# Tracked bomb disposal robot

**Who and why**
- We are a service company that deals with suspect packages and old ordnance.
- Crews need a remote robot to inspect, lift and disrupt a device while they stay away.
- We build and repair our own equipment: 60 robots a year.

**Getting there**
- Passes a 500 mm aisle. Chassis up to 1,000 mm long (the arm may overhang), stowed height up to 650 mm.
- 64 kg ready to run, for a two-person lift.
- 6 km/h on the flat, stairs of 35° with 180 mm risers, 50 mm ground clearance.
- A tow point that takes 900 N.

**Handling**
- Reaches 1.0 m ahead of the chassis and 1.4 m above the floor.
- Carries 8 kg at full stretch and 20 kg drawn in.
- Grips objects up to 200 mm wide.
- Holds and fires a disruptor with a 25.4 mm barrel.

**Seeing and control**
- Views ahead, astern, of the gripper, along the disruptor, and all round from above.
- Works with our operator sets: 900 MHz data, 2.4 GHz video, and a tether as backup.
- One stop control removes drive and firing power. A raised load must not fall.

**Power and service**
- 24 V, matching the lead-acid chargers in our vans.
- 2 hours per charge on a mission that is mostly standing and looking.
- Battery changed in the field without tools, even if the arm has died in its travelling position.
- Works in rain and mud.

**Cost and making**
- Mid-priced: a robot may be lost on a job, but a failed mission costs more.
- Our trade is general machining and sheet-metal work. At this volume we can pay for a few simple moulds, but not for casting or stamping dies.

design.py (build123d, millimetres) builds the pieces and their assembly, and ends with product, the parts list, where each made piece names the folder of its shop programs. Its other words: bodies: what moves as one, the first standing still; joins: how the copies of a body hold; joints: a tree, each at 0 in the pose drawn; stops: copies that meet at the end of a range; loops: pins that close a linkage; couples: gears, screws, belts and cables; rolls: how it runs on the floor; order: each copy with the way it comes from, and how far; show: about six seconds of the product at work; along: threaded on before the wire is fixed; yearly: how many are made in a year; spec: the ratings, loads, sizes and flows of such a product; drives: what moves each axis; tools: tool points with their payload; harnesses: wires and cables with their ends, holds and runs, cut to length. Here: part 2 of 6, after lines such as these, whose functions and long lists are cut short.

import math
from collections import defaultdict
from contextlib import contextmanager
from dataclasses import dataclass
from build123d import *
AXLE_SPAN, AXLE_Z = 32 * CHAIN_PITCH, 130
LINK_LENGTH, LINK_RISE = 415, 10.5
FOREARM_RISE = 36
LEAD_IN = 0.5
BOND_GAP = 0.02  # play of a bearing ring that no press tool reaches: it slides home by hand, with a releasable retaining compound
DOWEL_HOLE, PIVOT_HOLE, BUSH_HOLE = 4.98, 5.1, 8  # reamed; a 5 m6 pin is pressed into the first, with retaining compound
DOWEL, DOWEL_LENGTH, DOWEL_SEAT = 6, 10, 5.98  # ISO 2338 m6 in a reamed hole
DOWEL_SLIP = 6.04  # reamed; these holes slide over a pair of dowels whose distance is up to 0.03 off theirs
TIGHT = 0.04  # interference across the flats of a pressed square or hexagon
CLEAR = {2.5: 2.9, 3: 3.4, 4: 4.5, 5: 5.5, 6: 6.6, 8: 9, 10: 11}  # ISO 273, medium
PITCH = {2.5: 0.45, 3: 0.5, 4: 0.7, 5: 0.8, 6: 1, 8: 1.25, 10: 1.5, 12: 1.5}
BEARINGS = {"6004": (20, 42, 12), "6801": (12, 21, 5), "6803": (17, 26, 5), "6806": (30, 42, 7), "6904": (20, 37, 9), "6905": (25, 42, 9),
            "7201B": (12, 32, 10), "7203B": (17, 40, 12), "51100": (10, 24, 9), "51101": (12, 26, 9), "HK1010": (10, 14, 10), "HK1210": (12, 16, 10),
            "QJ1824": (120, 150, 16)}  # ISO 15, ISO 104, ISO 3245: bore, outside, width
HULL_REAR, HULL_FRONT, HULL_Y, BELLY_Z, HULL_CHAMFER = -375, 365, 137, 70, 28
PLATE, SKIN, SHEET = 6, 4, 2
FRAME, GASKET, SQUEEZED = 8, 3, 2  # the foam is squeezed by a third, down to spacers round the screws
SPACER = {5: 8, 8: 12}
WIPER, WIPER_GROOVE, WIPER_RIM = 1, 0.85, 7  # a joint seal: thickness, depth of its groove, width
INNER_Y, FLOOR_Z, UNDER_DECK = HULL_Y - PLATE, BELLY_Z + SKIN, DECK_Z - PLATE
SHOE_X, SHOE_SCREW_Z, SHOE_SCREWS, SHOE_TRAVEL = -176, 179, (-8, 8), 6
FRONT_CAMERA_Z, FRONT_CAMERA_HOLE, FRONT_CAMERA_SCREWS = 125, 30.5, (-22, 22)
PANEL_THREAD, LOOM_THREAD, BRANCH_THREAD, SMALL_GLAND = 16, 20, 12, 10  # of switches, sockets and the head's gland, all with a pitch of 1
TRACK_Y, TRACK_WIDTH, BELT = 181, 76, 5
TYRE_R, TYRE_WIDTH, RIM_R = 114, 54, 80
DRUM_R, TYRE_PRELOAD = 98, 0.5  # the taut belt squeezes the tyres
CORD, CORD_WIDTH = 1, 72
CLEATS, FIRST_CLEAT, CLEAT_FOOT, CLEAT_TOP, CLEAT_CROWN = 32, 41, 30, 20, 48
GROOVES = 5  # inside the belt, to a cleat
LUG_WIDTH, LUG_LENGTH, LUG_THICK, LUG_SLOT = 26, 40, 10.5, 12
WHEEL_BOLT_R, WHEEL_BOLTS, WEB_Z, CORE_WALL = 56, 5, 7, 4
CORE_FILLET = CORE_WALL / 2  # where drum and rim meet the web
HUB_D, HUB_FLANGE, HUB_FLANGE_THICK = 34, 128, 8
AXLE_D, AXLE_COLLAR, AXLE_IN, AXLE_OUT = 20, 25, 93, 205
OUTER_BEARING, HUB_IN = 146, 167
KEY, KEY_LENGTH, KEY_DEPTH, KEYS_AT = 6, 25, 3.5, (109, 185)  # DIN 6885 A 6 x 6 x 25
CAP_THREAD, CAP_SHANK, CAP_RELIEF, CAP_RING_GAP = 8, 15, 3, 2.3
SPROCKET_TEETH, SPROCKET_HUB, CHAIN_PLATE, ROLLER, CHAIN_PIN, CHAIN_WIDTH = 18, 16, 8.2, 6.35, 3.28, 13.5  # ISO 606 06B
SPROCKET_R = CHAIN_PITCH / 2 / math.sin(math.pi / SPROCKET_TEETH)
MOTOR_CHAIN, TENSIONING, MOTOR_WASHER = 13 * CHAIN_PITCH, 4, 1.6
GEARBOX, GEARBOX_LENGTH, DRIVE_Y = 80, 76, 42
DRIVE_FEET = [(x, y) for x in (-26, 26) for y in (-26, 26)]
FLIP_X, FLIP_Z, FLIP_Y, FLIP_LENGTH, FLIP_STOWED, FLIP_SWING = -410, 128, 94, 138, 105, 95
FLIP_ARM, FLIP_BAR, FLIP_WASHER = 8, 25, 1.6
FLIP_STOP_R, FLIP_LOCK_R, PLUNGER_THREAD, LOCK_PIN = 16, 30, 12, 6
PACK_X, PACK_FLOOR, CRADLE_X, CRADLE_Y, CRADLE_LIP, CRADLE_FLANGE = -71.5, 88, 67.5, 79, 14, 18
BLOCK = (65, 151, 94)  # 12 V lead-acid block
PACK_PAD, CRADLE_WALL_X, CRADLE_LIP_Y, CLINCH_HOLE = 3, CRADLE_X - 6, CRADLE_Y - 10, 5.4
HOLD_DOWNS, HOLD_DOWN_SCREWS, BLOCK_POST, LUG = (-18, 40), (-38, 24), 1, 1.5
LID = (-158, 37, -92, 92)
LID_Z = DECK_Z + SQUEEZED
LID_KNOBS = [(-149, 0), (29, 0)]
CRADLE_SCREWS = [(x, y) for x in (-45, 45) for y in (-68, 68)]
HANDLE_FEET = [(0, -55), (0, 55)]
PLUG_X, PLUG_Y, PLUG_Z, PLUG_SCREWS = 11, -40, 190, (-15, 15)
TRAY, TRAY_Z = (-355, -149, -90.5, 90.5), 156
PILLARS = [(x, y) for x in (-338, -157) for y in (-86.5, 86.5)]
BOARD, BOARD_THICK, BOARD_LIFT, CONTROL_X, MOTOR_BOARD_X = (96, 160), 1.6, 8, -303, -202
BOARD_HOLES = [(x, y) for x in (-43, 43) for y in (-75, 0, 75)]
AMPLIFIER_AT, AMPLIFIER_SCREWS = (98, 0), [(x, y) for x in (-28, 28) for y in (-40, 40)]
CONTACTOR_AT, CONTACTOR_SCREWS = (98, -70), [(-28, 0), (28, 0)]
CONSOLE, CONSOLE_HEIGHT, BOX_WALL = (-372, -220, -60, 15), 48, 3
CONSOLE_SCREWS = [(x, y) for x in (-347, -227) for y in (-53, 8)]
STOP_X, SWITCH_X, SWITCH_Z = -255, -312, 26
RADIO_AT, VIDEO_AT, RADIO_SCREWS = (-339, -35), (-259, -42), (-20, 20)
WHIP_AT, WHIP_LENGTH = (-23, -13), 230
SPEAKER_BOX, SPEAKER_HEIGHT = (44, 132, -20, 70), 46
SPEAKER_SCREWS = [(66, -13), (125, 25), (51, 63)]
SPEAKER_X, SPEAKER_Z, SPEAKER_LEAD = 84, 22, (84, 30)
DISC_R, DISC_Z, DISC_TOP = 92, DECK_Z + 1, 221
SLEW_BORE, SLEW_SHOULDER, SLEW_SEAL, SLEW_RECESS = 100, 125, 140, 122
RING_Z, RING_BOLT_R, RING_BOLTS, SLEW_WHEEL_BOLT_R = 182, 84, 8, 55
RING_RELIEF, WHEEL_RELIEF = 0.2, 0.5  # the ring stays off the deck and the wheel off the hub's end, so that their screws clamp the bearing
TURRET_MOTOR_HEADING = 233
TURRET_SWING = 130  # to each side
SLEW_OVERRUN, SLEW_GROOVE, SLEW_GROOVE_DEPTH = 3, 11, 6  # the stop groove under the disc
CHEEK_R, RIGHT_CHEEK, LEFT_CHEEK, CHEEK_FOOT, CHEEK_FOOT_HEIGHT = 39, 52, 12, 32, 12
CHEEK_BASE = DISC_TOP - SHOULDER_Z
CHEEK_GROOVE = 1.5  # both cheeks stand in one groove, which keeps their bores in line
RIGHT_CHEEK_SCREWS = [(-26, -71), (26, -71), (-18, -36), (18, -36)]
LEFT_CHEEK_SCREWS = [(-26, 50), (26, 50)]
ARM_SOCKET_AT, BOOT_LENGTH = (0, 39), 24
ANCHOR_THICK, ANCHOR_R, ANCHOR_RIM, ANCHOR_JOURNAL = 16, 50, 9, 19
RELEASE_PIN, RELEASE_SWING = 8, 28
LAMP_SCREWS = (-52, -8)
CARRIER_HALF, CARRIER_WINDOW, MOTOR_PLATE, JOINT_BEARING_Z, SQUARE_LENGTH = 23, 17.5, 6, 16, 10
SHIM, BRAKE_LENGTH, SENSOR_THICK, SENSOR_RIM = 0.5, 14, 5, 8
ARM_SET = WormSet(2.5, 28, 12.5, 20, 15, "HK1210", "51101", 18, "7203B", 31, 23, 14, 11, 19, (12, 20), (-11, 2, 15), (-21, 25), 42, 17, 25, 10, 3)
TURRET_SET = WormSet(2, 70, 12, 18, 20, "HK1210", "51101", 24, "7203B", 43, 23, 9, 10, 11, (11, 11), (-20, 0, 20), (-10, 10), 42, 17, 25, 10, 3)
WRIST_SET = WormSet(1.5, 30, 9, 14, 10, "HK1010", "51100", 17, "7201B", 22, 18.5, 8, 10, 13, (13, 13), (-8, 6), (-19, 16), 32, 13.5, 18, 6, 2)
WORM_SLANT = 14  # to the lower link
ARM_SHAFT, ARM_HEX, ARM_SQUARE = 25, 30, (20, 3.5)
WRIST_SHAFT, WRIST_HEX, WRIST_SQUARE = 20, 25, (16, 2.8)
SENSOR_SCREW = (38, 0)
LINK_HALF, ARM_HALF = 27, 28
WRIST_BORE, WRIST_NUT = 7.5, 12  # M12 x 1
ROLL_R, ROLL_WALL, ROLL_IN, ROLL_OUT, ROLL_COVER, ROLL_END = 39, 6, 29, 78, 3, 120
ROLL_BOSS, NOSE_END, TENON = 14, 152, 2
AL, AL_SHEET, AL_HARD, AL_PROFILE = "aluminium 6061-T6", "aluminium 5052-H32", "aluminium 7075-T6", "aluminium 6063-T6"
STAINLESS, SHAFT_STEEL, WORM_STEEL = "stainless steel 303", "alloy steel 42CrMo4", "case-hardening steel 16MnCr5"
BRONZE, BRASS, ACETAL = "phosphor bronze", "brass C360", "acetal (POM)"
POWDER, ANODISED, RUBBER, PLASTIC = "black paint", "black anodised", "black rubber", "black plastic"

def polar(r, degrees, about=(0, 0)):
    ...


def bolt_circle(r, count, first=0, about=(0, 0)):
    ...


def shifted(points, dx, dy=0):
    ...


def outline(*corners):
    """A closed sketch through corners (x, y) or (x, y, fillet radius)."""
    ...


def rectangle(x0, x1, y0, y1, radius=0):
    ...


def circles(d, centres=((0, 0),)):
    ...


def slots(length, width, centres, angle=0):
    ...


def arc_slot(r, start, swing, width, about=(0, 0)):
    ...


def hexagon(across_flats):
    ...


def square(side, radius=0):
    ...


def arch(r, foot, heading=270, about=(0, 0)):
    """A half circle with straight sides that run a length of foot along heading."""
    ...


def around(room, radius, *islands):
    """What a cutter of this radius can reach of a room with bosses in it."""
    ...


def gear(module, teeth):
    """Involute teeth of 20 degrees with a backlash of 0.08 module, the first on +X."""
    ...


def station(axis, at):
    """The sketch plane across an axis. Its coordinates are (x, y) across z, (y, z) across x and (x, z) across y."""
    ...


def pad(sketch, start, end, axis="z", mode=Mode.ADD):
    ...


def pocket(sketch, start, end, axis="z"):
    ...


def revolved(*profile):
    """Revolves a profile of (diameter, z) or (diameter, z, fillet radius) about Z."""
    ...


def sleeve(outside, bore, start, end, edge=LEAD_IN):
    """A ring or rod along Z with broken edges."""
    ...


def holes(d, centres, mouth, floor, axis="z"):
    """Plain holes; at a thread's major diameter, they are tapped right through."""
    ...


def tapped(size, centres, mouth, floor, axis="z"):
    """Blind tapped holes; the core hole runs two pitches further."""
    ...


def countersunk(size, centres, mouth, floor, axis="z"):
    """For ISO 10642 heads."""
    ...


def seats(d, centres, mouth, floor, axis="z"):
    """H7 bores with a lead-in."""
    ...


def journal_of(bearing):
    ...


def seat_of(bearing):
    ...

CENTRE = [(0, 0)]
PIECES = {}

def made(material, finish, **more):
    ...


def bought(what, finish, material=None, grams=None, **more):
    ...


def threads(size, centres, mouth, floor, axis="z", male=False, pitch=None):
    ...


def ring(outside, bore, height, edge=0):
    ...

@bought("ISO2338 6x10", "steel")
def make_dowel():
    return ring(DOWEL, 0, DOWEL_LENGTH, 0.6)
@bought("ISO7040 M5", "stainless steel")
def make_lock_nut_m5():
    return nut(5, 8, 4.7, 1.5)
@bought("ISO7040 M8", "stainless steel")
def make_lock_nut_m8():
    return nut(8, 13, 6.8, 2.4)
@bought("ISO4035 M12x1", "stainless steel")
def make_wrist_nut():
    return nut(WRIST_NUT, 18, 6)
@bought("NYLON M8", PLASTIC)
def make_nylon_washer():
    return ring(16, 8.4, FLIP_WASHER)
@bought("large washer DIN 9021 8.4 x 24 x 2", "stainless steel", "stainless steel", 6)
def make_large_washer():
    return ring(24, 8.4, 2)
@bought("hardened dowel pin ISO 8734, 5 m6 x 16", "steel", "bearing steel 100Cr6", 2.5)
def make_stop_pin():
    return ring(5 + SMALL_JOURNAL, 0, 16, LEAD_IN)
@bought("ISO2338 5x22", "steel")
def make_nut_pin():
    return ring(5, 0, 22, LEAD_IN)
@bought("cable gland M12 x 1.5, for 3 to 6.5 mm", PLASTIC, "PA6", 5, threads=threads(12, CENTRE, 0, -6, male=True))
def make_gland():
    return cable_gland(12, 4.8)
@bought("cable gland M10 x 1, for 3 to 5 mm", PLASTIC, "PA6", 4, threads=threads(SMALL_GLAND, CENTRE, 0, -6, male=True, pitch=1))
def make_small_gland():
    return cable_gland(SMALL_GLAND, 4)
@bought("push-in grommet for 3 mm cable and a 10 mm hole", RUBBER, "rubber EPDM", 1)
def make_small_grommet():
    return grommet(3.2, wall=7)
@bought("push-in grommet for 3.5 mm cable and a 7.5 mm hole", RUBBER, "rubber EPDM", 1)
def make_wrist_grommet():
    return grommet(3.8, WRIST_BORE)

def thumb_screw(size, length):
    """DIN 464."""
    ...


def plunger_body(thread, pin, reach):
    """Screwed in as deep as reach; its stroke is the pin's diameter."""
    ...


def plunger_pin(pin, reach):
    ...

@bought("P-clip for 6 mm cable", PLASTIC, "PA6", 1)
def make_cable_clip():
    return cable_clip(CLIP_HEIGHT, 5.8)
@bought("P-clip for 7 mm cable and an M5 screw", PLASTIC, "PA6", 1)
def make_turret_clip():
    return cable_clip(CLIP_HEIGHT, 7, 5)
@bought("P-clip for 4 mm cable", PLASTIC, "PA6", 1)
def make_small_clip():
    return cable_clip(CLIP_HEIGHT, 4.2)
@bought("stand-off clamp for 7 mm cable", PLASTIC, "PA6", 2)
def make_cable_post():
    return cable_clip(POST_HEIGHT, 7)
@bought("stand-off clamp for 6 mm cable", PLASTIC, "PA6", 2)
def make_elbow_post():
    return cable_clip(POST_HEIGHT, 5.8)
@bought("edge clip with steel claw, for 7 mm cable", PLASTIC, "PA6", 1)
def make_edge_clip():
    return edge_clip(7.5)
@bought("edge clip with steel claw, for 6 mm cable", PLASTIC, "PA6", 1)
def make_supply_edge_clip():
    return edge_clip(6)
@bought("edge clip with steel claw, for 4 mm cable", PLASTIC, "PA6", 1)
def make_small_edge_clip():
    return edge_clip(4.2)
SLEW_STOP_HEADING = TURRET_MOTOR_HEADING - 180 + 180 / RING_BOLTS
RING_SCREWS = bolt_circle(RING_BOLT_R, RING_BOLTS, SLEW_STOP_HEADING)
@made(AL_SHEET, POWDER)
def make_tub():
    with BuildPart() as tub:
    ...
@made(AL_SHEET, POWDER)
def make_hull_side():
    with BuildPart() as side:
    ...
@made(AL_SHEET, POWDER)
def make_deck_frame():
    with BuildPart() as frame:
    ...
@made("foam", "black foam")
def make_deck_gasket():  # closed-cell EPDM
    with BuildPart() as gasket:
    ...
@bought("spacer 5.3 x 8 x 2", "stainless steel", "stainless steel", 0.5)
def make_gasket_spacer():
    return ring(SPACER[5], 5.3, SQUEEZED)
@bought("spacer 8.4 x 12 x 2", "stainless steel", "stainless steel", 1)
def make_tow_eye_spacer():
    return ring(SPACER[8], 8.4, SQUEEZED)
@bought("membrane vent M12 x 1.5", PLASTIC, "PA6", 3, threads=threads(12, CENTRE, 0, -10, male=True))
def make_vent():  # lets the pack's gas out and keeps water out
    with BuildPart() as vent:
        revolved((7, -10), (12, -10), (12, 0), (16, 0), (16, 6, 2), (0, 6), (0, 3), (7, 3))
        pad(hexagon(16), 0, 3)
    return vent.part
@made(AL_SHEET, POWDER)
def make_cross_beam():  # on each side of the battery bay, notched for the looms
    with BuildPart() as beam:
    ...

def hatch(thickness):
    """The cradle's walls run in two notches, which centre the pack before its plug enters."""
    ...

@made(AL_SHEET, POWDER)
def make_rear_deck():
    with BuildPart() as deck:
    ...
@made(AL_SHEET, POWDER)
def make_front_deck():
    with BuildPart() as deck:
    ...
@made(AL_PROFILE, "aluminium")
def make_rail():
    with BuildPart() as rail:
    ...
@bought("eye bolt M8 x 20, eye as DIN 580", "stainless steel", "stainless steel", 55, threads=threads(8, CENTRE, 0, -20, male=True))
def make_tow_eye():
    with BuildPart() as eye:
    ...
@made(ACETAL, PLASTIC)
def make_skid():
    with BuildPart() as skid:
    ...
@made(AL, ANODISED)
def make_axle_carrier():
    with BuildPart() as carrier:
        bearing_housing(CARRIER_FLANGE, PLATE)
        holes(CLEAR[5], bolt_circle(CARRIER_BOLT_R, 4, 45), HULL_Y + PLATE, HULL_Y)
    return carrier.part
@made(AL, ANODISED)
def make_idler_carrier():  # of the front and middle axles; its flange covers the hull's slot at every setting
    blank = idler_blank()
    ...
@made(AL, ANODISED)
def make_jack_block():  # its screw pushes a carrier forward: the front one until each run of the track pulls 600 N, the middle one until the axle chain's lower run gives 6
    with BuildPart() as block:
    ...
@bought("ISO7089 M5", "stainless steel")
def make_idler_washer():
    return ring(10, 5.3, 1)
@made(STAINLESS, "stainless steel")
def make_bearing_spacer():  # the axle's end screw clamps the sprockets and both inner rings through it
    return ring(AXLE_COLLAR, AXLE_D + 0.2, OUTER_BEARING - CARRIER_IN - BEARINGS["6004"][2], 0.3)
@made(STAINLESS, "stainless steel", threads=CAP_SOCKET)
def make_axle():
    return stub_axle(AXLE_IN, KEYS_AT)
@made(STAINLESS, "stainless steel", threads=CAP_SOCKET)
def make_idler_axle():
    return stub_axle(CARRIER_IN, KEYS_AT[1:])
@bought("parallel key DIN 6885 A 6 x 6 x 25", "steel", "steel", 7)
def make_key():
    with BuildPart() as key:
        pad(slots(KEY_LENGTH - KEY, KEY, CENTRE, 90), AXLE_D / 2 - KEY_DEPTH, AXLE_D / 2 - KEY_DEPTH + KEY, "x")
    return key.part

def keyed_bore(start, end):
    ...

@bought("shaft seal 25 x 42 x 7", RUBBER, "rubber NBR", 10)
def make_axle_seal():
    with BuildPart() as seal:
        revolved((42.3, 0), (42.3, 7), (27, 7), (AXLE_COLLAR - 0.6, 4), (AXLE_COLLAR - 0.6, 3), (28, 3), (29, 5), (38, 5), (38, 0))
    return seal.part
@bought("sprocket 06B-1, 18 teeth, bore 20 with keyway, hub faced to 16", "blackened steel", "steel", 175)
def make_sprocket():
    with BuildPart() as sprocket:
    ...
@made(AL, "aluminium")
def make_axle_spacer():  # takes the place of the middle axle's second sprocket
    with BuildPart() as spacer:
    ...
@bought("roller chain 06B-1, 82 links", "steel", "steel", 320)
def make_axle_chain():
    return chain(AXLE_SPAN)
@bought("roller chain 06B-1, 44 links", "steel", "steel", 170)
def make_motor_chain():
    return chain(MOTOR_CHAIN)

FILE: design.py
@made(ACETAL, "white plastic")
def make_chain_shoe():  # a guide, set down onto the tensioned axle chain so that its upper run doesn't whip
    sole = AXLE_Z + SPROCKET_R + CHAIN_PLATE / 2 - SHOE_SCREW_Z
    with BuildPart() as shoe:
        pad(outline((-22, sole, 12), (22, sole, 12), (22, 11, 2), (-22, 11, 2)), 0, 20)  # it covers its slots at every setting
        holes(5, [(x, 0) for x in SHOE_SCREWS], 20, 0)
    return shoe.part


DRIVE_MOTOR = "right-angle gear motor 24 V 500 W, 20:1, 160 rpm, with spring brake"


@bought(DRIVE_MOTOR, "dark grey paint", "steel", 4900, threads=[t for s in (-1, 1) for t in threads(6, DRIVE_FEET, s * GEARBOX / 2, s * (GEARBOX / 2 - 12), "y")])
def make_drive_motor():
    with BuildPart() as motor:
        pad(rectangle(-GEARBOX_LENGTH / 2, GEARBOX_LENGTH / 2, -GEARBOX / 2, GEARBOX / 2, 3), -GEARBOX / 2, GEARBOX / 2)
        pad(circles(78), -GEARBOX_LENGTH / 2, -150, "x")
        pad(circles(56), -150, -169, "x")
        holes(AXLE_D + 0.1, CENTRE, GEARBOX / 2, 0)
        for side in (-1, 1):
            holes(6, DRIVE_FEET, side * GEARBOX / 2, side * (GEARBOX / 2 - 12), "y")
    return motor.part


@bought("large washer DIN 9021 6.4 x 18 x 1.6", "stainless steel", "stainless steel", 3)
def make_motor_washer():  # covers its slot at every setting
    return ring(18, 6.4, MOTOR_WASHER)


DRIVE_SHAFT_END = AXLE_IN + SPROCKET_HUB - DRIVE_Y


@bought(DRIVE_MOTOR, "steel", "steel", 200)
def make_drive_shaft():
    with BuildPart() as shaft:
        sleeve(AXLE_D, 0, 0, DRIVE_SHAFT_END)
        pad(circles(26), GEARBOX / 2 + 0.5, DRIVE_SHAFT_END - SPROCKET_HUB)
        pad(rectangle(6, AXLE_D / 2 - KEY_DEPTH + KEY, -KEY / 2, KEY / 2), DRIVE_SHAFT_END - SPROCKET_HUB, DRIVE_SHAFT_END - 1)
    return shaft.part


@made(AL, ANODISED)
def make_wheel_hub():
    face = TRACK_Y + WEB_Z
    with BuildPart() as hub:
        sleeve(HUB_D, 0, HUB_IN, AXLE_OUT)
        sleeve(HUB_FLANGE, 0, face - HUB_FLANGE_THICK, face)
        keyed_bore(HUB_IN, AXLE_OUT)
        holes(6, bolt_circle(WHEEL_BOLT_R, WHEEL_BOLTS), face, face - HUB_FLANGE_THICK)
        holes(35, bolt_circle(40, WHEEL_BOLTS, 180), face, face - HUB_FLANGE_THICK)  # lightening
    return hub.part


@made(STAINLESS, "stainless steel", threads=threads(CAP_THREAD, CENTRE, -CAP_RELIEF, -CAP_SHANK, male=True))
def make_wheel_cap():
    with BuildPart() as cap:
        revolved((0, -CAP_SHANK), (6, -CAP_SHANK), (CAP_THREAD, 1 - CAP_SHANK), (CAP_THREAD, -CAP_RELIEF), (6.2, -CAP_RELIEF), (6.2, 0),
                 (31, 0), (32, 0.5), (32, 7), (28, 9), (0, 9))
    return cap.part


@bought("ORING 7x3", RUBBER)
def make_cap_ring():  # squeezed between cap and axle, it keeps the hand-tight cap from shaking loose
    with BuildPart() as cord:
        Torus(5, 1.5)
    return cord.part


def tyre_seat():
    """The core's outside, from the inboard edge to the rim, as (diameter, z), with 1.5 degrees of draft."""
    step = WEB_Z + CORE_WALL
    return [(2 * DRUM_R + 2, -TYRE_WIDTH / 2), (2 * DRUM_R, step, CORE_FILLET + CORE_WALL), (2 * RIM_R + 1, step, CORE_FILLET), (2 * RIM_R, TYRE_WIDTH / 2 - 2)]


def core_hollow():
    return [(HUB_D + 0.3, WEB_Z), (2 * (DRUM_R - CORE_WALL), WEB_Z, CORE_FILLET), (2 * (DRUM_R - CORE_WALL) + 2, -TYRE_WIDTH / 2)]


@made("PA6-GF30", PLASTIC)
def make_wheel_core():
    step, rim = WEB_Z + CORE_WALL, TYRE_WIDTH / 2 - 2
    with BuildPart() as rib:
        pad(outline((-1.5, step), (1.5, step), (1.2, step + 9), (-1.2, step + 9)), HUB_D / 2 + 2, RIM_R - 2, "x")
    with BuildPart() as core:
        revolved(*tyre_seat(), (2 * RIM_R - 6, rim, 1), (2 * RIM_R - 8, step, 2), (HUB_D + 9, step, 2), (HUB_D + 8, rim), (HUB_D + 1, rim), *core_hollow())
        with PolarLocations(0, WHEEL_BOLTS, 180 / WHEEL_BOLTS):
            add(rib.part)
        holes(CLEAR[6], bolt_circle(WHEEL_BOLT_R, WHEEL_BOLTS), step, WEB_Z)
    return core.part


@made("rubber NR", "#3b3b42 rubber")
def make_tyre():
    half, tread = TYRE_WIDTH / 2, 2 * (TYRE_R + TYRE_PRELOAD)
    with BuildPart() as tyre:
        revolved(*tyre_seat(), (2 * RIM_R + 10, half, 6), (tread, half, 14), (tread, -half, 14))
    return tyre.part


BELT_R = TYRE_R + BELT / 2
BELT_LENGTH = 4 * AXLE_SPAN + 2 * math.pi * BELT_R
CLEAT_PITCH = BELT_LENGTH / CLEATS


def on_belt(run):
    """A place on the belt's inside, so far forward from the top's middle: y points outward."""
    half, run = divmod((run + AXLE_SPAN) % BELT_LENGTH, BELT_LENGTH / 2)
    wrap = math.degrees(max(run - 2 * AXLE_SPAN, 0) / BELT_R)
    return Rot(0, 0, 180 * half) * Pos(min(run, 2 * AXLE_SPAN) - AXLE_SPAN, 0) * Rot(0, 0, -wrap) * Pos(0, TYRE_R)


def lug_places(side):
    """The two rows of guide lugs are staggered, so that a plain mould opens."""
    return [on_belt(FIRST_CLEAT + (k - side / 2) * CLEAT_PITCH) * Pos(0, 0, side * (TRACK_WIDTH - LUG_THICK) / 2) for k in range(0, CLEATS, 2)]


@bought("endless woven aramid belt 72 x 1, 1951 long", "#34322f fabric", "fabric", 150)
def make_track_cord():  # it sets the track's length and carries its pull
    with BuildPart() as cord:
        for width, mode in ((2 * BELT_R + CORD, Mode.ADD), (2 * BELT_R - CORD, Mode.SUBTRACT)):
            pad(slots(2 * AXLE_SPAN, width, CENTRE), -TRACK_WIDTH / 2, CORD_WIDTH - TRACK_WIDTH / 2, mode=mode)
    return cord.part


@made("rubber NR", "#34322f rubber")
def make_track():
    half, height, cord = TRACK_WIDTH / 2, AXLE_Z - TYRE_R, make_track_cord()
    with BuildPart() as cleat:
        with BuildSketch(station("y", BELT - 1.5)):
            Rectangle(CLEAT_FOOT, TRACK_WIDTH - 1)
        with BuildSketch(station("y", height)):
            Rectangle(CLEAT_TOP, CLEAT_CROWN)
        loft()
    with BuildPart() as lug:
        pad(arch(LUG_WIDTH / 2, LUG_LENGTH - LUG_WIDTH / 2 + BELT / 2, 90, (0, LUG_WIDTH / 2 - LUG_LENGTH)), -LUG_THICK / 2, LUG_THICK / 2)
        pocket(slots(17, LUG_SLOT, [(0, -18.5)], 90), -half, half)
    with BuildPart() as track:
        with BuildSketch():
            SlotCenterToCenter(2 * AXLE_SPAN, 2 * (TYRE_R + BELT))
            SlotCenterToCenter(2 * AXLE_SPAN, 2 * TYRE_R, mode=Mode.SUBTRACT)
            with Locations(*(on_belt(FIRST_CLEAT + k * CLEAT_PITCH / GROOVES) for k in range(CLEATS * GROOVES))):
                Rectangle(5, 3, mode=Mode.SUBTRACT)
        extrude(amount=half, both=True)
        with Locations(*(on_belt(FIRST_CLEAT + k * CLEAT_PITCH) for k in range(CLEATS))):
            add(cleat.part)
        with Locations(*lug_places(1), *lug_places(-1)):
            add(lug.part)
        add(cord, mode=Mode.SUBTRACT)
    return track.part


# ================================================================ anti-flip bar
@made(AL_SHEET, POWDER)
def make_flip_lug():
    wall = HULL_REAR - FLIP_X
    with BuildPart() as lug:
        pad(outline((wall, -22), (wall, 42), (-42, 42, 30), (-42, -22, 10)), 0, PLATE)
        pocket(arc_slot(FLIP_STOP_R, FLIP_STOWED + 1.5, FLIP_SWING - 3, 6), 0, PLATE)
        holes(8.3, CENTRE, PLATE, 0)
        holes(LOCK_PIN + 0.3, [polar(FLIP_LOCK_R, FLIP_STOWED + a) for a in (0, FLIP_SWING / 2, FLIP_SWING)], PLATE, 0)
    return lug.part


@made(AL_SHEET, POWDER)
def make_flip_arm():
    with BuildPart() as arm:
        pad(outline((-20, -22, 16), (80, -26, 60), (FLIP_LENGTH + 15, -14, 12), (FLIP_LENGTH + 15, 14, 12), (80, 26, 60), (-20, 22, 16)), 0, FLIP_ARM)
        holes(8.3, [(0, 0), (FLIP_LENGTH, 0)], FLIP_ARM, 0)
        holes(DOWEL_HOLE, [(FLIP_STOP_R, 0)], FLIP_ARM, 0)
        holes(PLUNGER_THREAD, [(FLIP_LOCK_R, 0)], FLIP_ARM, 0)
    return arm.part


@made(AL, ANODISED)
def make_flip_bar():
    half = FLIP_Y + FLIP_WASHER
    with BuildPart() as bar:
        sleeve(FLIP_BAR, 0, -half, half)
        for side in (-1, 1):
            tapped(8, CENTRE, side * half, side * (half - 18))
    return bar.part


PLUNGER = "spring index plunger M12 x 1.5, pin 6"


@bought(PLUNGER, "stainless steel", "stainless steel", 20, threads=threads(PLUNGER_THREAD, CENTRE, 0, -FLIP_ARM - 1, male=True))
def make_plunger_body():
    return plunger_body(PLUNGER_THREAD, LOCK_PIN, FLIP_ARM + 1)


@bought(PLUNGER, PLASTIC, "stainless steel", 10)
def make_lock_pin():
    return plunger_pin(LOCK_PIN, FLIP_ARM + 1)


# ================================================================ battery pack
CRADLE_HEIGHT = LID_Z - PACK_FLOOR
HOLD_DOWN_HEIGHT = CRADLE_HEIGHT - SHEET - SQUEEZED - BLOCK[2]
LID_SCREWS = [(PACK_X + x, y) for x in HOLD_DOWN_SCREWS for y in HOLD_DOWNS]


@made(AL_SHEET, "aluminium")
def make_pack_cradle():
    def walls(inset, r):
        y, top = CRADLE_Y - inset, CRADLE_HEIGHT - inset
        return [(CRADLE_FLANGE - CRADLE_Y, top), (-y, top, r), (-y, inset, r), (y, inset, r), (y, top, r), (CRADLE_Y - CRADLE_FLANGE, top)]

    def lips(inset, r):
        x = CRADLE_X - inset
        return [(-x, CRADLE_LIP), (-x, inset, r), (x, inset, r), (x, CRADLE_LIP)]

    with BuildPart() as cradle:
        pad(outline(*walls(0, 2 * SHEET), *walls(SHEET, SHEET)[::-1]), -CRADLE_WALL_X, CRADLE_WALL_X, "x")
        pad(outline(*lips(0, 2 * SHEET), *lips(SHEET, SHEET)[::-1]), -CRADLE_LIP_Y, CRADLE_LIP_Y, "y")
        holes(CLINCH_HOLE, CRADLE_SCREWS, CRADLE_HEIGHT, CRADLE_HEIGHT - SHEET)
    return cradle.part


@bought("CLINCH M4", "zinc steel")
def make_clinch_nut():
    with BuildPart() as part:
        revolved((4, -0.9), (CLINCH_HOLE, -0.9), (CLINCH_HOLE, 0), (7.9, 0), (7.9, 2), (4, 2))
    return part.part


@made("foam", "black foam")
def make_pack_pad():
    with BuildPart() as foam:
        pad(rectangle(-60, 60, -72, 72, 4), 0, PACK_PAD)
    return foam.part


@made(AL_SHEET, POWDER)
def make_pack_lid():
    with BuildPart() as lid:
        pad(rectangle(*LID, 8), 0, SKIN)
        holes(CLEAR[5], LID_KNOBS, SKIN, 0)
        holes(CLEAR[4], shifted(CRADLE_SCREWS, PACK_X) + LID_SCREWS + [(PLUG_X, PLUG_Y + y) for y in PLUG_SCREWS], SKIN, 0)
        holes(CLEAR[6], shifted(HANDLE_FEET, PACK_X), SKIN, 0)
    return lid.part


@made("foam", "black foam")
def make_lid_gasket():  # closed-cell EPDM
    with BuildPart() as gasket:
        pad(rectangle(*LID, 8), 0, GASKET)
        hatch(GASKET)
        holes(SPACER[5], LID_KNOBS, GASKET, 0)
    return gasket.part


@bought("bridge handle, 110 centres, M6", PLASTIC, "PA6-GF30", 60, threads=threads(6, HANDLE_FEET, 0, 12))
def make_pack_handle():
    with BuildPart() as handle:
        pad(outline((-64, 0), (-60, 42, 16), (60, 42, 16), (64, 0), (46, 0), (46, 30, 9), (-46, 30, 9), (-46, 0)), -13, 13, "x")
        fillet([e for f in handle.faces().filter_by(Axis.X) for e in f.edges() if e.center().Z > 1], 3)
        holes(6, HANDLE_FEET, 0, 12)
    return handle.part


@bought("knurled thumb screw DIN 464 M5 x 12", "blackened steel", "steel", 16, threads=threads(5, CENTRE, 0, -12, male=True))
def make_thumb_screw():
    return thumb_screw(5, 12)


TERMINALS = [(-20, -54), (20, -54)]  # clear of the cradle's flange


@bought("sealed high-rate lead-acid battery 12 V 8 Ah, M5 terminals, 120 A for 30 s", "dark grey plastic", "ABS", 2600, threads=threads(5, TERMINALS, BLOCK[2] + BLOCK_POST, BLOCK[2] - 8))
def make_battery_block():
    with BuildPart() as block:
        pad(rectangle(-BLOCK[0] / 2, BLOCK[0] / 2, -BLOCK[1] / 2, BLOCK[1] / 2, 3), 0, BLOCK[2])
        pad(circles(12, TERMINALS), BLOCK[2], BLOCK[2] + BLOCK_POST)
        holes(5, TERMINALS, BLOCK[2] + BLOCK_POST, BLOCK[2] - 8)
    return block.part


@bought("tinned copper battery link 14 x 1.5, 25 centres", "steel", "copper", 7)
def make_pack_link():
    with BuildPart() as link:
        pad(slots(25, 14, CENTRE), 0, LUG)
        holes(CLEAR[5], [(-12.5, 0), (12.5, 0)], LUG, 0)
    return link.part


@made(ACETAL, "white plastic")
def make_hold_down():  # under the lid, it presses both blocks into their pad
    with BuildPart() as bar:
        pad(rectangle(-48, 34, -6, 6, 2), 0, HOLD_DOWN_HEIGHT)
        tapped(4, [(x, 0) for x in HOLD_DOWN_SCREWS], HOLD_DOWN_HEIGHT, HOLD_DOWN_HEIGHT - 10)
    return bar.part


@bought("fuse holder with 60 A MIDI fuse", "red plastic", "PA6", 20)
def make_pack_fuse():
    with BuildPart() as holder:
        pad(rectangle(-20, 20, -9, 9, 3), 0, 12)
    return holder.part


PACK_PINS = [(0, -5), (0, 6)]


@bought("blind-mate battery plug, 2 poles, 75 A, keyed", "red plastic", "PBT-GF30", 25, threads=threads(4, [(0, y) for y in PLUG_SCREWS], LID_Z - PLUG_Z, 10))
def make_pack_plug():
    with BuildPart() as plug:
        pad(rectangle(-7, 7, -20, 20, 2), 1, LID_Z - PLUG_Z)  # the lid seats before the plug does
        pad(circles(4, PACK_PINS), 1, -8)
        chamfer(plug.edges().group_by(Axis.Z)[0], 1.2)
        holes(4, [(0, y) for y in PLUG_SCREWS], LID_Z - PLUG_Z, 10)
    return plug.part


@bought("blind-mate battery socket, contacts floating 1.5 each way, 2 poles, 75 A, keyed", "red plastic", "PBT-GF30", 25)
def make_pack_socket():
    with BuildPart() as socket:
        pad(rectangle(-8, 8, -20, 20), -22, 0)
        seats(4.1, PACK_PINS, 0, -9)
        holes(CLEAR[4], [(y, -12) for y in PLUG_SCREWS], 8, -8, "x")
    return socket.part


# ================================================================ electrics
@made(AL_SHEET, "aluminium")
def make_tray():
    with BuildPart() as tray:
        pad(rectangle(*TRAY, 5), 0, SHEET)
        holes(CLEAR[4], PILLARS, SHEET, 0)
        holes(4.2, shifted(BOARD_HOLES, CONTROL_X) + shifted(BOARD_HOLES, MOTOR_BOARD_X), SHEET, 0)
    return tray.part


PILLAR, PILLAR_D = TRAY_Z - FLOOR_Z, 8


@made(AL, "aluminium")
def make_pillar():
    with BuildPart() as pillar:
        sleeve(PILLAR_D, 0, 0, PILLAR, 0.3)
        tapped(4, CENTRE, 0, 10)
        tapped(4, CENTRE, PILLAR, PILLAR - 10)
    return pillar.part


@bought("STANDOFF M3x8", "zinc steel")
def make_standoff():
    return ring(4.2, 3, BOARD_LIFT)


def bare_board():
    with BuildPart() as board:
        pad(rectangle(-BOARD[0] / 2, BOARD[0] / 2, -BOARD[1] / 2, BOARD[1] / 2), 0, BOARD_THICK)
        holes(3.2, BOARD_HOLES, BOARD_THICK, 0)
    return board.part


@made("FR4", "green")
def make_control_board():
    return bare_board()


@made("FR4", "green")
def make_motor_board():
    return bare_board()


@bought("two-channel motor amplifier 24 V, 2 x 32 A (64 A peak), with brake outputs", ANODISED, "aluminium", 220)
def make_track_amplifier():
    with BuildPart() as unit:
        pad(rectangle(-35, 35, -45, 45, 3), 0, 4)
        pad(rectangle(-35, 35, -34, 34), 4, 26)
        for x in range(-18, 30, 6):
            pocket(rectangle(x, x + 3, -34, 34), 18, 26)
        holes(CLEAR[4], AMPLIFIER_SCREWS, 4, 0)
    return unit.part


@bought("power relay module, 24 V coil, 100 A, with 15 A and 5 A fused outputs", "grey plastic", "PBT-GF30", 180)
def make_contactor():
    with BuildPart() as unit:
        pad(slots(56, 14, CENTRE), 0, 4)
        pad(rectangle(-20, 20, -18, 18, 4), 0, 42)
        holes(CLEAR[4], CONTACTOR_SCREWS, 4, 0)
    return unit.part


def lens(d, centre, face, axis, way=1):
    """A bezel with its glass set back."""
    pad(circles(d, [centre]), face, face + 2 * way, axis)
    holes(0.75 * d, [centre], face + 2 * way, face + way, axis)


@bought("front drive camera 12 V 2 W with infrared lamps, panel mount", ANODISED, "aluminium", 70)
def make_front_camera():
    with BuildPart() as camera:
        pad(circles(30), 0, -32, "x")
        pad(rectangle(-28, 28, -19, 19, 8), 0, 4, "x")
        lens(26, (0, 0), 4, "x")
        holes(CLEAR[4], [(y, 0) for y in FRONT_CAMERA_SCREWS], 4, 0, "x")
    return camera.part


def panel_unit(depth, *head, thread=PANEL_THREAD):
    with BuildPart() as unit:
        revolved((0, -depth), (thread - 2, -depth), (thread - 2, -6), (thread, -6), (thread, 0), *head)
    return unit.part


PANEL = threads(PANEL_THREAD, CENTRE, 0, -6, male=True, pitch=1)


@bought("sealed tether and charging socket, 6 poles, M16 x 1, with cap", "stainless steel", "brass", 25, threads=PANEL)
def make_tether_socket():
    return panel_unit(9, (21, 0), (21, 3), (17, 3), (17, 14), (0, 14))


@bought("sealed tool socket, 6 poles, M16 x 1, keyed apart from the tether's, with cap", "stainless steel", "brass", 25, threads=PANEL)
def make_tool_socket():
    return make_tether_socket()


@bought("emergency stop switch, 16 mm, normally closed, 24 V 3 A", "red plastic", "PA6", 25, threads=PANEL)
def make_stop_button():
    return panel_unit(24, (20, 0), (20, 8), (14, 8), (14, 11), (30, 11), (30, 21, 5), (0, 21))


@bought("rotary main switch, 16 mm, 24 V 5 A", "stainless steel", "brass", 30, threads=PANEL)
def make_main_switch():
    return panel_unit(24, (20, 0), (19, 3), (12, 3), (11, 14), (0, 14))


@made(AL, ANODISED)
def make_console():
    x0, x1, y0, y1 = CONSOLE
    with BuildPart() as console:
        pad(rectangle(*CONSOLE, 6), 0, CONSOLE_HEIGHT)
        pocket(around(rectangle(x0 + BOX_WALL, x1 - BOX_WALL, y0 + BOX_WALL, y1 - BOX_WALL), 6.5, (12, CONSOLE_SCREWS)), 0, CONSOLE_HEIGHT - BOX_WALL)
        tapped(4, CONSOLE_SCREWS, 0, 10)
        holes(PANEL_THREAD, [(STOP_X, SWITCH_Z), (SWITCH_X, SWITCH_Z)], y0, y0 + BOX_WALL, "y")
        holes(15, [RADIO_AT, VIDEO_AT], CONSOLE_HEIGHT, CONSOLE_HEIGHT - BOX_WALL)
        holes(CLEAR[4], [(x + dx, y) for x, y in (RADIO_AT, VIDEO_AT) for dx in RADIO_SCREWS], CONSOLE_HEIGHT, CONSOLE_HEIGHT - BOX_WALL)
    return console.part


RADIO_FEET, RADIO_HEIGHT, VIDEO_HEIGHT = [(x, 0) for x in RADIO_SCREWS], 38, 42

@bought("sealed data and audio radio 900 MHz, 12 V 4 W", POWDER, "aluminium", 190, threads=threads(4, RADIO_FEET, 0, 8) + threads(10, [WHIP_AT], RADIO_HEIGHT, RADIO_HEIGHT - 10))
def make_data_radio():
    with BuildPart() as radio:
        pad(rectangle(-33, 33, -25, 25, 5), 0, RADIO_HEIGHT)
        chamfer(radio.edges().group_by(Axis.Z)[-1], 1.5)
        holes(4, RADIO_FEET, 0, 8)
        holes(10, [WHIP_AT], RADIO_HEIGHT, RADIO_HEIGHT - 10)
    return radio.part


@bought("whip antenna 900 MHz", PLASTIC, "TPE", 35, threads=threads(10, CENTRE, 0, -7, male=True))
def make_whip_antenna():
    with BuildPart() as whip:
        revolved((0, -7), (10, -7), (10, 0), (15, 0), (15, 18), (12, 20), (12, 80), (8, 88), (7, WHIP_LENGTH, 2), (0, WHIP_LENGTH))
    return whip.part


@bought("sealed video transmitter 2.4 GHz, 12 V 5 W", "white paint", "aluminium", 140, threads=threads(4, RADIO_FEET, 0, 8))
def make_video_transmitter():
    with BuildPart() as unit:
        pad(outline((-35, 0), (35, 0), (35, VIDEO_HEIGHT, 8), (-35, VIDEO_HEIGHT, 3)), -15, 15, "y")
        pocket(rectangle(-12, 16, 6, 30, 3), -15, -13, "y")
        pad(circles(6.3), VIDEO_HEIGHT, VIDEO_HEIGHT + 3)
        holes(4, RADIO_FEET, 0, 8)
    return unit.part


@made(AL, ANODISED)
def make_speaker_housing():
    def plan(inset, rear):
        x0, x1, y0, y1 = SPEAKER_BOX
        return outline((x0 + inset, y0 + inset, rear), (x1 - inset, y0 + inset, 28 - inset), (x1 - inset, y1 - inset, 28 - inset), (x0 + inset, y1 - inset, rear))

    with BuildPart() as housing:
        pad(plan(0, 4), 0, SPEAKER_HEIGHT)
        pocket(around(plan(BOX_WALL, 0), 6.5, (12, SPEAKER_SCREWS)), 0, SPEAKER_HEIGHT - BOX_WALL)
        tapped(4, SPEAKER_SCREWS, 0, 10)
        middle = (SPEAKER_X, SPEAKER_Z)
        holes(5.5, [middle] + bolt_circle(10, 6, 0, middle), SPEAKER_BOX[3], SPEAKER_BOX[3] - BOX_WALL, "y")
    return housing.part


@bought("waterproof loudspeaker 40 mm, 8 ohm 2 W", PLASTIC, "ABS", 40)
def make_speaker():
    with BuildPart() as speaker:
        revolved((0, 5), (34, 0), (40, 0), (40, 3), (24, 10), (24, 18), (0, 18))
    return speaker.part


# ================================================================ worm drives
def motor_key(shaft, key):
    return rectangle(0, shaft / 2 + 0.4 * key, -key / 2, key / 2)


def motor_keyway(shaft, key):
    """DIN 6885."""
    return rectangle(0, (shaft + key) / 2, -key / 2 - 0.05, key / 2 + 0.05)


def worm_blank(s):
    neck = math.ceil(2 * (s.pitch_r - 1.25 * s.module)) - 1
    with BuildPart() as blank:
        sleeve(journal_of(s.thrust), 0, s.end, 0)
        pad(circles(neck), -s.far_x, s.near_x)
        pad(circles(2 * (s.pitch_r + s.module)), -s.thread, s.thread)
        pad(circles(BEARINGS[s.near][0] + 4.5), s.near_x - 3, s.near_x)
        sleeve(journal_of(s.near), 0, 0, s.face - 0.5, 0.3)
        holes(s.shaft + 0.1, CENTRE, s.face, s.face - 2 * s.shaft)
    return blank.part


def worm(s):
    """Right-handed, with a crest toward the wheel at its middle."""
    blank, flank = worm_blank(s), math.tan(math.radians(20))
    width = lambda r: s.gap / 2 + (r - s.pitch_r) * flank
    root, top = s.pitch_r - 1.25 * s.module, s.pitch_r + 1.2 * s.module
    turns = math.ceil(s.thread / s.lead) + 1
    with BuildPart() as groove:
        with BuildLine():
            Helix(s.lead, s.lead, s.pitch_r)
        with BuildSketch(Plane.XZ):
            Polygon((root, -width(root)), (top, -width(top)), (top, width(top)), (root, width(root)), align=None)
        sweep(is_frenet=True)
    with BuildPart() as thread:
        pad(circles(2 * (s.pitch_r + s.module)), -s.thread, s.thread)
        for k in range(-turns, turns):
            with Locations((0, 0, (k + 0.25) * s.lead)):
                add(groove.part, mode=Mode.SUBTRACT)
    with BuildPart() as part:
        add(blank)
        pocket(circles(2 * top), -s.thread, s.thread)
        add(thread.part)
        pocket(motor_keyway(s.shaft, s.key), s.face, s.face - 1.5 * s.shaft)
    return part.part


@made(WORM_STEEL, "steel")
def make_arm_worm():
    return worm(ARM_SET)


@made(WORM_STEEL, "steel")
def make_turret_worm():
    return worm(TURRET_SET)


@made(WORM_STEEL, "steel")
def make_wrist_worm():
    return worm(WRIST_SET)


def helical_teeth(s):  # hobbed straight across; under the turret's light load the bronze beds in to the worm
    twist = math.degrees(s.width * math.tan(math.radians(s.lead_angle)) / s.wheel_r)
    section = Pos(0, 0, -s.width / 2) * Rot(0, 0, -twist / 2) * gear(s.module, s.teeth)
    add(Solid.extrude_linear_with_rotation(section, (0, 0, -s.width / 2), (0, 0, s.width), twist))


def tooth_gap(s, z):
    """What the worm's thread sweeps in one plane of its wheel, where it rolls as a rack with curved flanks."""
    root, rim = s.centres - math.sqrt((s.pitch_r + 1.2 * s.module) ** 2 - z ** 2), s.wheel_r + 1.5 * s.module

    def cut_to(side, r, a):
        y = s.centres - r * math.cos(a)
        x = side * (s.lead / 4 + 0.01 * s.module - (math.hypot(y, z) - s.pitch_r) * math.tan(math.radians(20))) + s.module / 2 * math.atan2(z, y)
        return side * (a - (r * math.sin(a) - x) / s.wheel_r)

    def flank(side, r):
        widest = max(cut_to(side, r, math.acos(root / r) * k / 40) for k in range(-40, 41))
        return Vector(*polar(r, 270 + side * math.degrees(widest)), z)

    a, b = ([flank(side, root + (rim - root) * share) for share in (0.04, 0.2, 0.4, 0.7, 1)] for side in (-1, 1))
    return Face(Wire([Edge.make_spline(a), Edge.make_line(a[-1], b[-1]), Edge.make_spline(b[::-1]), Edge.make_line(b[0], a[0])]))


def throated_wheel(s, across_flats):
    half = s.width / 2
    with BuildPart() as gap:
        loft([tooth_gap(s, (half + 0.1) * k / 3) for k in range(-3, 4)])
    with BuildPart() as wheel:
        pad(circles(2 * (s.wheel_r + 1.4 * s.module)), -half, half)
        Torus(s.centres, s.pitch_r - s.module, mode=Mode.SUBTRACT)
        with PolarLocations(0, s.teeth):
            add(gap.part, mode=Mode.SUBTRACT)
        pocket(hexagon(across_flats), -half, half)
    return wheel.part


# Line contact; by DIN 3996 the shoulder's rated torque gives 550 MPa on the flanks (660 allowed) and 65 MPa of shear at the roots (128 allowed).
@bought("throated worm wheel, module 2.5, 28 teeth, aluminium bronze, hexagon bore 30", "bronze", BRONZE, 490)
def make_arm_worm_wheel():
    return throated_wheel(ARM_SET, ARM_HEX)


@bought("throated worm wheel, module 1.5, 30 teeth, aluminium bronze, hexagon bore 25", "bronze", BRONZE, 120)
def make_wrist_worm_wheel():
    return throated_wheel(WRIST_SET, WRIST_HEX)


@bought("shim ring DIN 988 28 x 40, from a set of 0.3 to 0.9", "steel", "steel", 2.5)
def make_arm_shim():  # chosen to leave the worm no end float
    return ring(39.9, 28, SHIM)


@bought("shim ring DIN 988 22 x 32, from a set of 0.3 to 0.9", "steel", "steel", 1.6)
def make_wrist_shim():
    return ring(31.9, 22, SHIM)


SLEW_WHEEL_SCREWS = bolt_circle(SLEW_WHEEL_BOLT_R, 8)


def turret_wheel_bore():
    half = TURRET_SET.width / 2
    seats(SLEW_RECESS, CENTRE, -half, 0)
    seats(SLEW_BORE, CENTRE, 0, half)
    seats(BEARINGS["QJ1824"][0] + 0.1, CENTRE, half, half - 2 - WHEEL_RELIEF)


def wheel_blank(s):
    with BuildPart() as blank:
        pad(circles(s.module * (s.teeth + 2)), -s.width / 2, s.width / 2)
        turret_wheel_bore()
    return blank.part


@made(BRONZE, "bronze")
def make_turret_worm_wheel():
    with BuildPart() as wheel:
        helical_teeth(TURRET_SET)
        turret_wheel_bore()
        holes(CLEAR[4], SLEW_WHEEL_SCREWS, 0, TURRET_SET.width / 2)
    return wheel.part


def worm_carrier(s, fixing):
    with BuildPart() as carrier:
        pad(outline((s.heel, -s.back[0], 2), (s.near_x - 12, -s.back[1], 8.5), (s.near_x, -s.half), (s.face, -s.half), (s.face, s.half),
                    (s.near_x, s.half), (s.near_x, s.cheek, 8.5), (s.abutment + 6, s.cheek, 8.5), (s.abutment, s.brow, 8.5), (s.heel, s.brow, 2)), -CARRIER_HALF, CARRIER_HALF)
        pocket(rectangle(s.abutment, s.near_x, -CARRIER_WINDOW, CARRIER_WINDOW, 4.5), -s.half, s.half, "y")
        seats(seat_of(s.near), CENTRE, s.face, s.near_x - 2, "x")
        holes(seat_of(s.far), CENTRE, 0, s.heel, "x")
        holes(4, s.plate_screws, s.face, s.face - 7, "x")
        holes(4 - PITCH[4], s.plate_screws, s.face, s.face - 9, "x")
        holes(fixing, [(x, 0) for x in s.fixings], CARRIER_HALF, -CARRIER_HALF)
        holes(DOWEL_SEAT, [(x, 0) for x in s.dowels], CARRIER_HALF, -CARRIER_HALF)  # the dowels set the centres, take the thrust and line up the case's halves
    return carrier.part


@made(AL_HARD, "aluminium")
def make_arm_worm_carrier():
    return worm_carrier(ARM_SET, 5)


@made(AL_HARD, "aluminium")
def make_turret_worm_carrier():
    return worm_carrier(TURRET_SET, 5)


@made(AL_HARD, "aluminium")
def make_wrist_worm_carrier():
    return worm_carrier(WRIST_SET, 5)


def motor_plate(s):
    with BuildPart() as plate:
        pad(rectangle(0.5 - CARRIER_HALF, CARRIER_HALF - 0.5, -s.half, s.half, 2), 0, MOTOR_PLATE)
        seats(s.pilot + 0.1, CENTRE, MOTOR_PLATE, 0)
        holes(CLEAR[4], [(z, y) for y, z in s.plate_screws], MOTOR_PLATE, 0)
        countersunk(3, motor_screws(s), 0, MOTOR_PLATE)
    return plate.part


def motor_screws(s):
    return [polar(s.motor_bolt_r, a) for a in (-20, 20, 160, 200)]


@made(AL, "aluminium")
def make_arm_motor_plate():
    return motor_plate(ARM_SET)


@made(AL, "aluminium")
def make_wrist_motor_plate():
    return motor_plate(WRIST_SET)


GEARMOTORS = {  # worm set, length, grams, name
    "Turret": (TURRET_SET, 100, 650, "planetary gear motor 42 mm, 24 V 50 W, 17:1, with spring brake and multi-turn absolute encoder"),
    "Shoulder": (ARM_SET, 120, 800, "planetary gear motor 42 mm, 24 V 100 W, 91:1, with spring brake"),
    "Elbow": (ARM_SET, 116, 720, "planetary gear motor 42 mm, 24 V 80 W, 74:1, with spring brake"),
    "Wrist": (WRIST_SET, 92, 360, "planetary gear motor 32 mm, 24 V 45 W, 51:1, with spring brake")}
for joint, (stage, _, grams, what) in GEARMOTORS.items():
    PIECES[f"{joint} motor"] = {"bought": what, "finish": "steel", "material": "steel", "grams": grams, "threads": threads(3, motor_screws(stage), 0, 8)}
    PIECES[f"{joint} motor shaft"] = {"bought": what, "finish": "steel", "material": "steel", "grams": stage.shaft ** 2 // 5}


def make_gearmotor(joint):
    s, length = GEARMOTORS[joint][:2]
    with BuildPart() as motor:
        revolved((0, 12), (s.shaft + 0.1, 12), (s.shaft + 0.1, -2), (s.pilot, -2), (s.pilot, 0), (s.motor_d, 0), (s.motor_d, 0.42 * length),
                 (s.motor_d - 2, 0.42 * length), (s.motor_d - 2, length, 2), (0, length))
        holes(3, motor_screws(s), 0, 8)
        if "brake" in GEARMOTORS[joint][3]:
            sleeve(0.75 * s.motor_d, 0, length - 1, length + BRAKE_LENGTH, 1)
    return motor.part


def make_gearmotor_shaft(joint):
    s = GEARMOTORS[joint][0]
    tip = -MOTOR_PLATE - 1.5 * s.shaft
    with BuildPart() as shaft:
        sleeve(s.shaft, 0, tip, 12)
        pad(motor_key(s.shaft, s.key), tip + 1, -MOTOR_PLATE - 1)
    return shaft.part


def shaft_blank(d, across_flats, width, start, end):
    """Two journals with their shoulders, a collar for the wheel and the round from which its hexagon is milled."""
    corners = math.ceil(across_flats * 2 / math.sqrt(3))
    sleeve(d - BOND_GAP, 0, start, end)
    pad(circles(across_flats - 0.2), -JOINT_BEARING_Z, JOINT_BEARING_Z)
    pad(circles(corners + 2), 1 - JOINT_BEARING_Z, -width / 2)
    pad(circles(corners), -width / 2, width / 2)


def milled_to(section, start, end):
    with BuildSketch(mode=Mode.PRIVATE) as waste:
        Circle(20)
        add(section, mode=Mode.SUBTRACT)
    pocket(waste.sketch, start, end)


SHAFT_END, ANCHOR_FACE = ARM_HALF + SQUARE_LENGTH, ARM_HALF + ANCHOR_THICK
SHOULDER_CLOCK = -LINK_RISE - WORM_SLANT - RELEASE_SWING / 2
ELBOW_CLOCK = -LINK_RISE - WORM_SLANT - FOREARM_RISE - 45  # a corner of each square points along the forearm


def shoulder_shaft_blank():
    with BuildPart() as blank:
        shaft_blank(ARM_SHAFT, ARM_HEX, ARM_SET.width, -ANCHOR_FACE, SHAFT_END)
        sleeve(ANCHOR_JOURNAL, 0, -ANCHOR_FACE - SQUARE_LENGTH, 0)
    return blank.part


def elbow_shaft_blank():
    with BuildPart() as blank:
        shaft_blank(ARM_SHAFT, ARM_HEX, ARM_SET.width, -SHAFT_END, SHAFT_END)
    return blank.part


def arm_shaft(blank, clock, *square_ends):
    with BuildPart() as shaft:
        add(blank)
        milled_to(hexagon(ARM_HEX + TIGHT), -ARM_SET.width / 2, ARM_SET.width / 2)
        for end in square_ends:
            milled_to(Rot(0, 0, clock) * square(ARM_SQUARE[0]), math.copysign(ARM_HALF, end), end)
    return shaft.part


@made(SHAFT_STEEL, "blackened steel")
def make_shoulder_shaft():
    return arm_shaft(shoulder_shaft_blank(), SHOULDER_CLOCK, -ANCHOR_FACE)


@made(SHAFT_STEEL, "blackened steel")
def make_elbow_shaft():
    return arm_shaft(elbow_shaft_blank(), ELBOW_CLOCK, -SHAFT_END, SHAFT_END)


WRIST_SQUARE_END, WRIST_TIP = 0.5 - ROLL_IN - ROLL_BOSS, -ROLL_IN - ROLL_BOSS - 9


def wrist_shaft_blank():
    with BuildPart() as blank:
        shaft_blank(WRIST_SHAFT, WRIST_HEX, WRIST_SET.width, WRIST_SQUARE_END, ARM_HALF + 1)
        pad(circles(WRIST_NUT - 1.3), WRIST_SQUARE_END, WRIST_SQUARE_END - 2)
        revolved((0, WRIST_TIP), (WRIST_NUT - 1.4, WRIST_TIP), (WRIST_NUT, WRIST_TIP + 0.7), (WRIST_NUT, WRIST_SQUARE_END - 2), (0, WRIST_SQUARE_END - 2))
        seats(WRIST_BORE, CENTRE, ARM_HALF + 1, 0)
        seats(WRIST_BORE, CENTRE, WRIST_TIP, 0)
    return blank.part


@made(SHAFT_STEEL, "blackened steel", threads=threads(WRIST_NUT, CENTRE, WRIST_TIP, WRIST_SQUARE_END - 2, male=True, pitch=1))
def make_wrist_shaft():
    blank = wrist_shaft_blank()
    with BuildPart() as shaft:
        add(blank)
        milled_to(hexagon(WRIST_HEX + TIGHT), -WRIST_SET.width / 2, WRIST_SET.width / 2)
        milled_to(square(WRIST_SQUARE[0] + TIGHT), -ROLL_IN, WRIST_SQUARE_END)
    return shaft.part


@bought("ISO7089 M12", "stainless steel")
def make_wrist_washer():
    return ring(24, 13, 2.5)


def sensor_case(bore):
    with BuildPart() as case:
        pad(circles(bore + 2 * SENSOR_RIM), 0, -SENSOR_THICK)
        pad(arch(4, 20, 180, SENSOR_SCREW), 0, -3)
        holes(bore + 4.1, CENTRE, 0, -SENSOR_THICK)
        holes(bore + 8, CENTRE, 0, -0.5)
        holes(CLEAR[3], [SENSOR_SCREW], -3, 0)
    return case.part


def sensor_rotor(bore):
    return ring(bore + 4, bore - 0.1, SENSOR_THICK - 0.5)


@bought("hollow-shaft potentiometer 10 kohm, bore 30", "blue plastic", "PBT-GF30", 12)
def make_arm_sensor():
    return sensor_case(ARM_HEX)


@bought("hollow-shaft potentiometer 10 kohm, bore 30", "steel", "steel", 7)
def make_arm_sensor_rotor():
    return sensor_rotor(ARM_HEX)


@bought("hollow-shaft potentiometer 10 kohm, bore 25", "blue plastic", "PBT-GF30", 10)
def make_wrist_sensor():
    return sensor_case(WRIST_HEX)


@bought("hollow-shaft potentiometer 10 kohm, bore 25", "steel", "steel", 6)
def make_wrist_sensor_rotor():
    return sensor_rotor(WRIST_HEX)


def wiper(shaft):
    """A greased rubber lip; the bearing's outer ring clamps its rim in a groove."""
    return ring(shaft + 2 * WIPER_RIM, shaft - 0.6, WIPER)


@made("rubber NBR", RUBBER)
def make_arm_seal():
    return wiper(ARM_SHAFT)


@made("rubber NBR", RUBBER)
def make_wrist_seal():
    return wiper(WRIST_SHAFT)


# ================================================================ turret
SLEW_Z, RING_TOP = UNDER_DECK - BEARINGS["QJ1824"][2], UNDER_DECK - RING_RELIEF
TURRET_WORM_Z = RING_Z - CARRIER_HALF
SLEW_WHEEL_TOP = TURRET_WORM_Z + TURRET_SET.width / 2


def turned_by(points, degrees):
    return [tuple(Vector(*p).rotate(Axis.Z, degrees))[:2] for p in points]


TURRET_CARRIER_SCREWS, TURRET_DOWELS = (turned_by([(x, -TURRET_SET.centres) for x in row], TURRET_MOTOR_HEADING) for row in (TURRET_SET.fixings, TURRET_SET.dowels))


@made(AL, "aluminium")
def make_turret_ring():
    with BuildPart() as housing:
        sleeve(2 * DISC_R, SLEW_SEAL, RING_Z, RING_TOP)
        seats(seat_of("QJ1824"), CENTRE, RING_TOP, SLEW_Z)
        tapped(6, RING_SCREWS, RING_TOP, RING_TOP - 16)
        countersunk(5, TURRET_CARRIER_SCREWS, RING_TOP, RING_Z)
        holes(DOWEL_SLIP, TURRET_DOWELS, RING_TOP, RING_Z)
    return housing.part


def turret_hub_blank():
    with BuildPart() as blank:
        sleeve(2 * DISC_R, 0, DISC_Z, DISC_TOP + CHEEK_GROOVE, 1)
        pad(circles(SLEW_SHOULDER), UNDER_DECK, DISC_Z)
        sleeve(journal_of("QJ1824"), 0, SLEW_WHEEL_TOP - 2, DISC_Z)
        seats(SLEW_BORE, CENTRE, SLEW_WHEEL_TOP - 2, DISC_Z)
    return blank.part


@made(AL, ANODISED)
def make_turret_hub():
    blank = turret_hub_blank()
    with BuildPart() as hub:
        add(blank)
        pocket(rectangle(-CHEEK_R - 0.03, CHEEK_R + 0.03, -DISC_R, DISC_R), DISC_TOP, DISC_TOP + CHEEK_GROOVE)
        swing = TURRET_SWING + SLEW_OVERRUN
        pocket(arc_slot(RING_BOLT_R, SLEW_STOP_HEADING - swing, 2 * swing, SLEW_GROOVE), DISC_Z, DISC_Z + SLEW_GROOVE_DEPTH)
        tapped(4, turned_by(SLEW_WHEEL_SCREWS, TURRET_MOTOR_HEADING), SLEW_WHEEL_TOP - 2, SLEW_WHEEL_TOP + 9)
        countersunk(6, RIGHT_CHEEK_SCREWS, DISC_Z, DISC_TOP)
        tapped(6, LEFT_CHEEK_SCREWS, DISC_TOP, DISC_TOP - 12)
        holes(LOOM_THREAD, [ARM_SOCKET_AT], DISC_TOP, DISC_Z)
    return hub.part


@made(AL, "aluminium")
def make_turret_spacer():
    return ring(SLEW_SHOULDER, BEARINGS["QJ1824"][0] + 0.2, SLEW_Z - SLEW_WHEEL_TOP, LEAD_IN)


@bought("shaft seal 125 x 140 x 6", RUBBER, "rubber NBR", 30)
def make_turret_seal():  # shut in between the bearing and the turret's disc
    outside, lip = SLEW_SEAL + 0.5, SLEW_SHOULDER - 0.8
    with BuildPart() as seal:
        revolved((outside - 9, 0), (outside, 0), (outside, PLATE), (lip, PLATE), (lip, PLATE - 1.5), (outside - 9, PLATE - 2.5))
    return seal.part


ANCHOR_HOLES, RELEASE_AT = [polar(ANCHOR_R, 270 + s * RELEASE_SWING / 2) for s in (-1, 1)], (0, -ANCHOR_R)
RELEASE_REACH = RIGHT_CHEEK - ANCHOR_THICK - 0.5

@made(AL, ANODISED)
def make_right_cheek():
    with BuildPart() as cheek:
        pad(arch(CHEEK_R, -CHEEK_BASE), ARM_HALF, ARM_HALF + RIGHT_CHEEK)
        half, floor = ANCHOR_R * math.sin(math.radians(RELEASE_SWING)) + ANCHOR_RIM + 0.1, -ANCHOR_R - ANCHOR_RIM - 1.5
        pocket(outline((-half, floor, 9), (half, floor, 9), (half, 25, 25), (-half, 25, 25)), ARM_HALF, ANCHOR_FACE + 0.2)  # its sides stop the anchor
        seats(ANCHOR_JOURNAL + 0.04, CENTRE, ANCHOR_FACE + 0.2, ANCHOR_FACE + SQUARE_LENGTH + 1)
        holes(PANEL_THREAD, [RELEASE_AT], ARM_HALF + RIGHT_CHEEK, ARM_HALF)
        tapped(6, [(x, -y) for x, y in RIGHT_CHEEK_SCREWS], CHEEK_BASE, CHEEK_BASE + 17, "y")
    return cheek.part


@made(AL, ANODISED)
def make_left_cheek():
    with BuildPart() as cheek:
        pad(arch(CHEEK_R, -CHEEK_BASE), -ARM_HALF, -ARM_HALF - LEFT_CHEEK)
        pad(rectangle(-CHEEK_R, CHEEK_R, CHEEK_BASE, CHEEK_BASE + CHEEK_FOOT_HEIGHT), -ARM_HALF, -ARM_HALF - CHEEK_FOOT)
        pocket(arch(13, 32, about=(0, CHEEK_BASE + 32)), -ARM_HALF, -ARM_HALF - CHEEK_FOOT)  # round the loom's plug
        seats(ARM_SHAFT + 0.02, CENTRE, -ARM_HALF, -SHAFT_END - 0.1)
        holes(CLEAR[6], [(x, -y) for x, y in LEFT_CHEEK_SCREWS], CHEEK_BASE, CHEEK_BASE + CHEEK_FOOT_HEIGHT, "y")
        tapped(4, [(y, -ARM_HALF - LEFT_CHEEK / 2) for y in LAMP_SCREWS], CHEEK_R, CHEEK_R - 10, "x")
    return cheek.part


@made(SHAFT_STEEL, "blackened steel")
def make_shoulder_anchor():
    """Holds the shoulder shaft by the release pin. With that pulled, the dead arm is lifted off the pack by hand and pinned in the second hole."""
    half, foot = ANCHOR_HOLES[1][0] + ANCHOR_RIM, ANCHOR_HOLES[1][1] - ANCHOR_RIM
    with BuildPart() as anchor:
        pad(outline((-half, foot, ANCHOR_RIM), (half, foot, ANCHOR_RIM), (half, 20, 16), (-half, 20, 16)), 0, ANCHOR_THICK)
        pocket(square(ARM_SQUARE[0] - TIGHT, ARM_SQUARE[1]), 0, ANCHOR_THICK)
        seats(RELEASE_PIN + 0.04, ANCHOR_HOLES, ANCHOR_THICK, 0)
    return anchor.part


RELEASE = "precision index plunger M16 x 1, long, hardened pin 8"


@bought(RELEASE, "blackened steel", "steel", 60, threads=threads(PANEL_THREAD, CENTRE, 0, -RELEASE_REACH, male=True, pitch=1))
def make_release_plunger():
    return plunger_body(PANEL_THREAD, RELEASE_PIN, RELEASE_REACH)
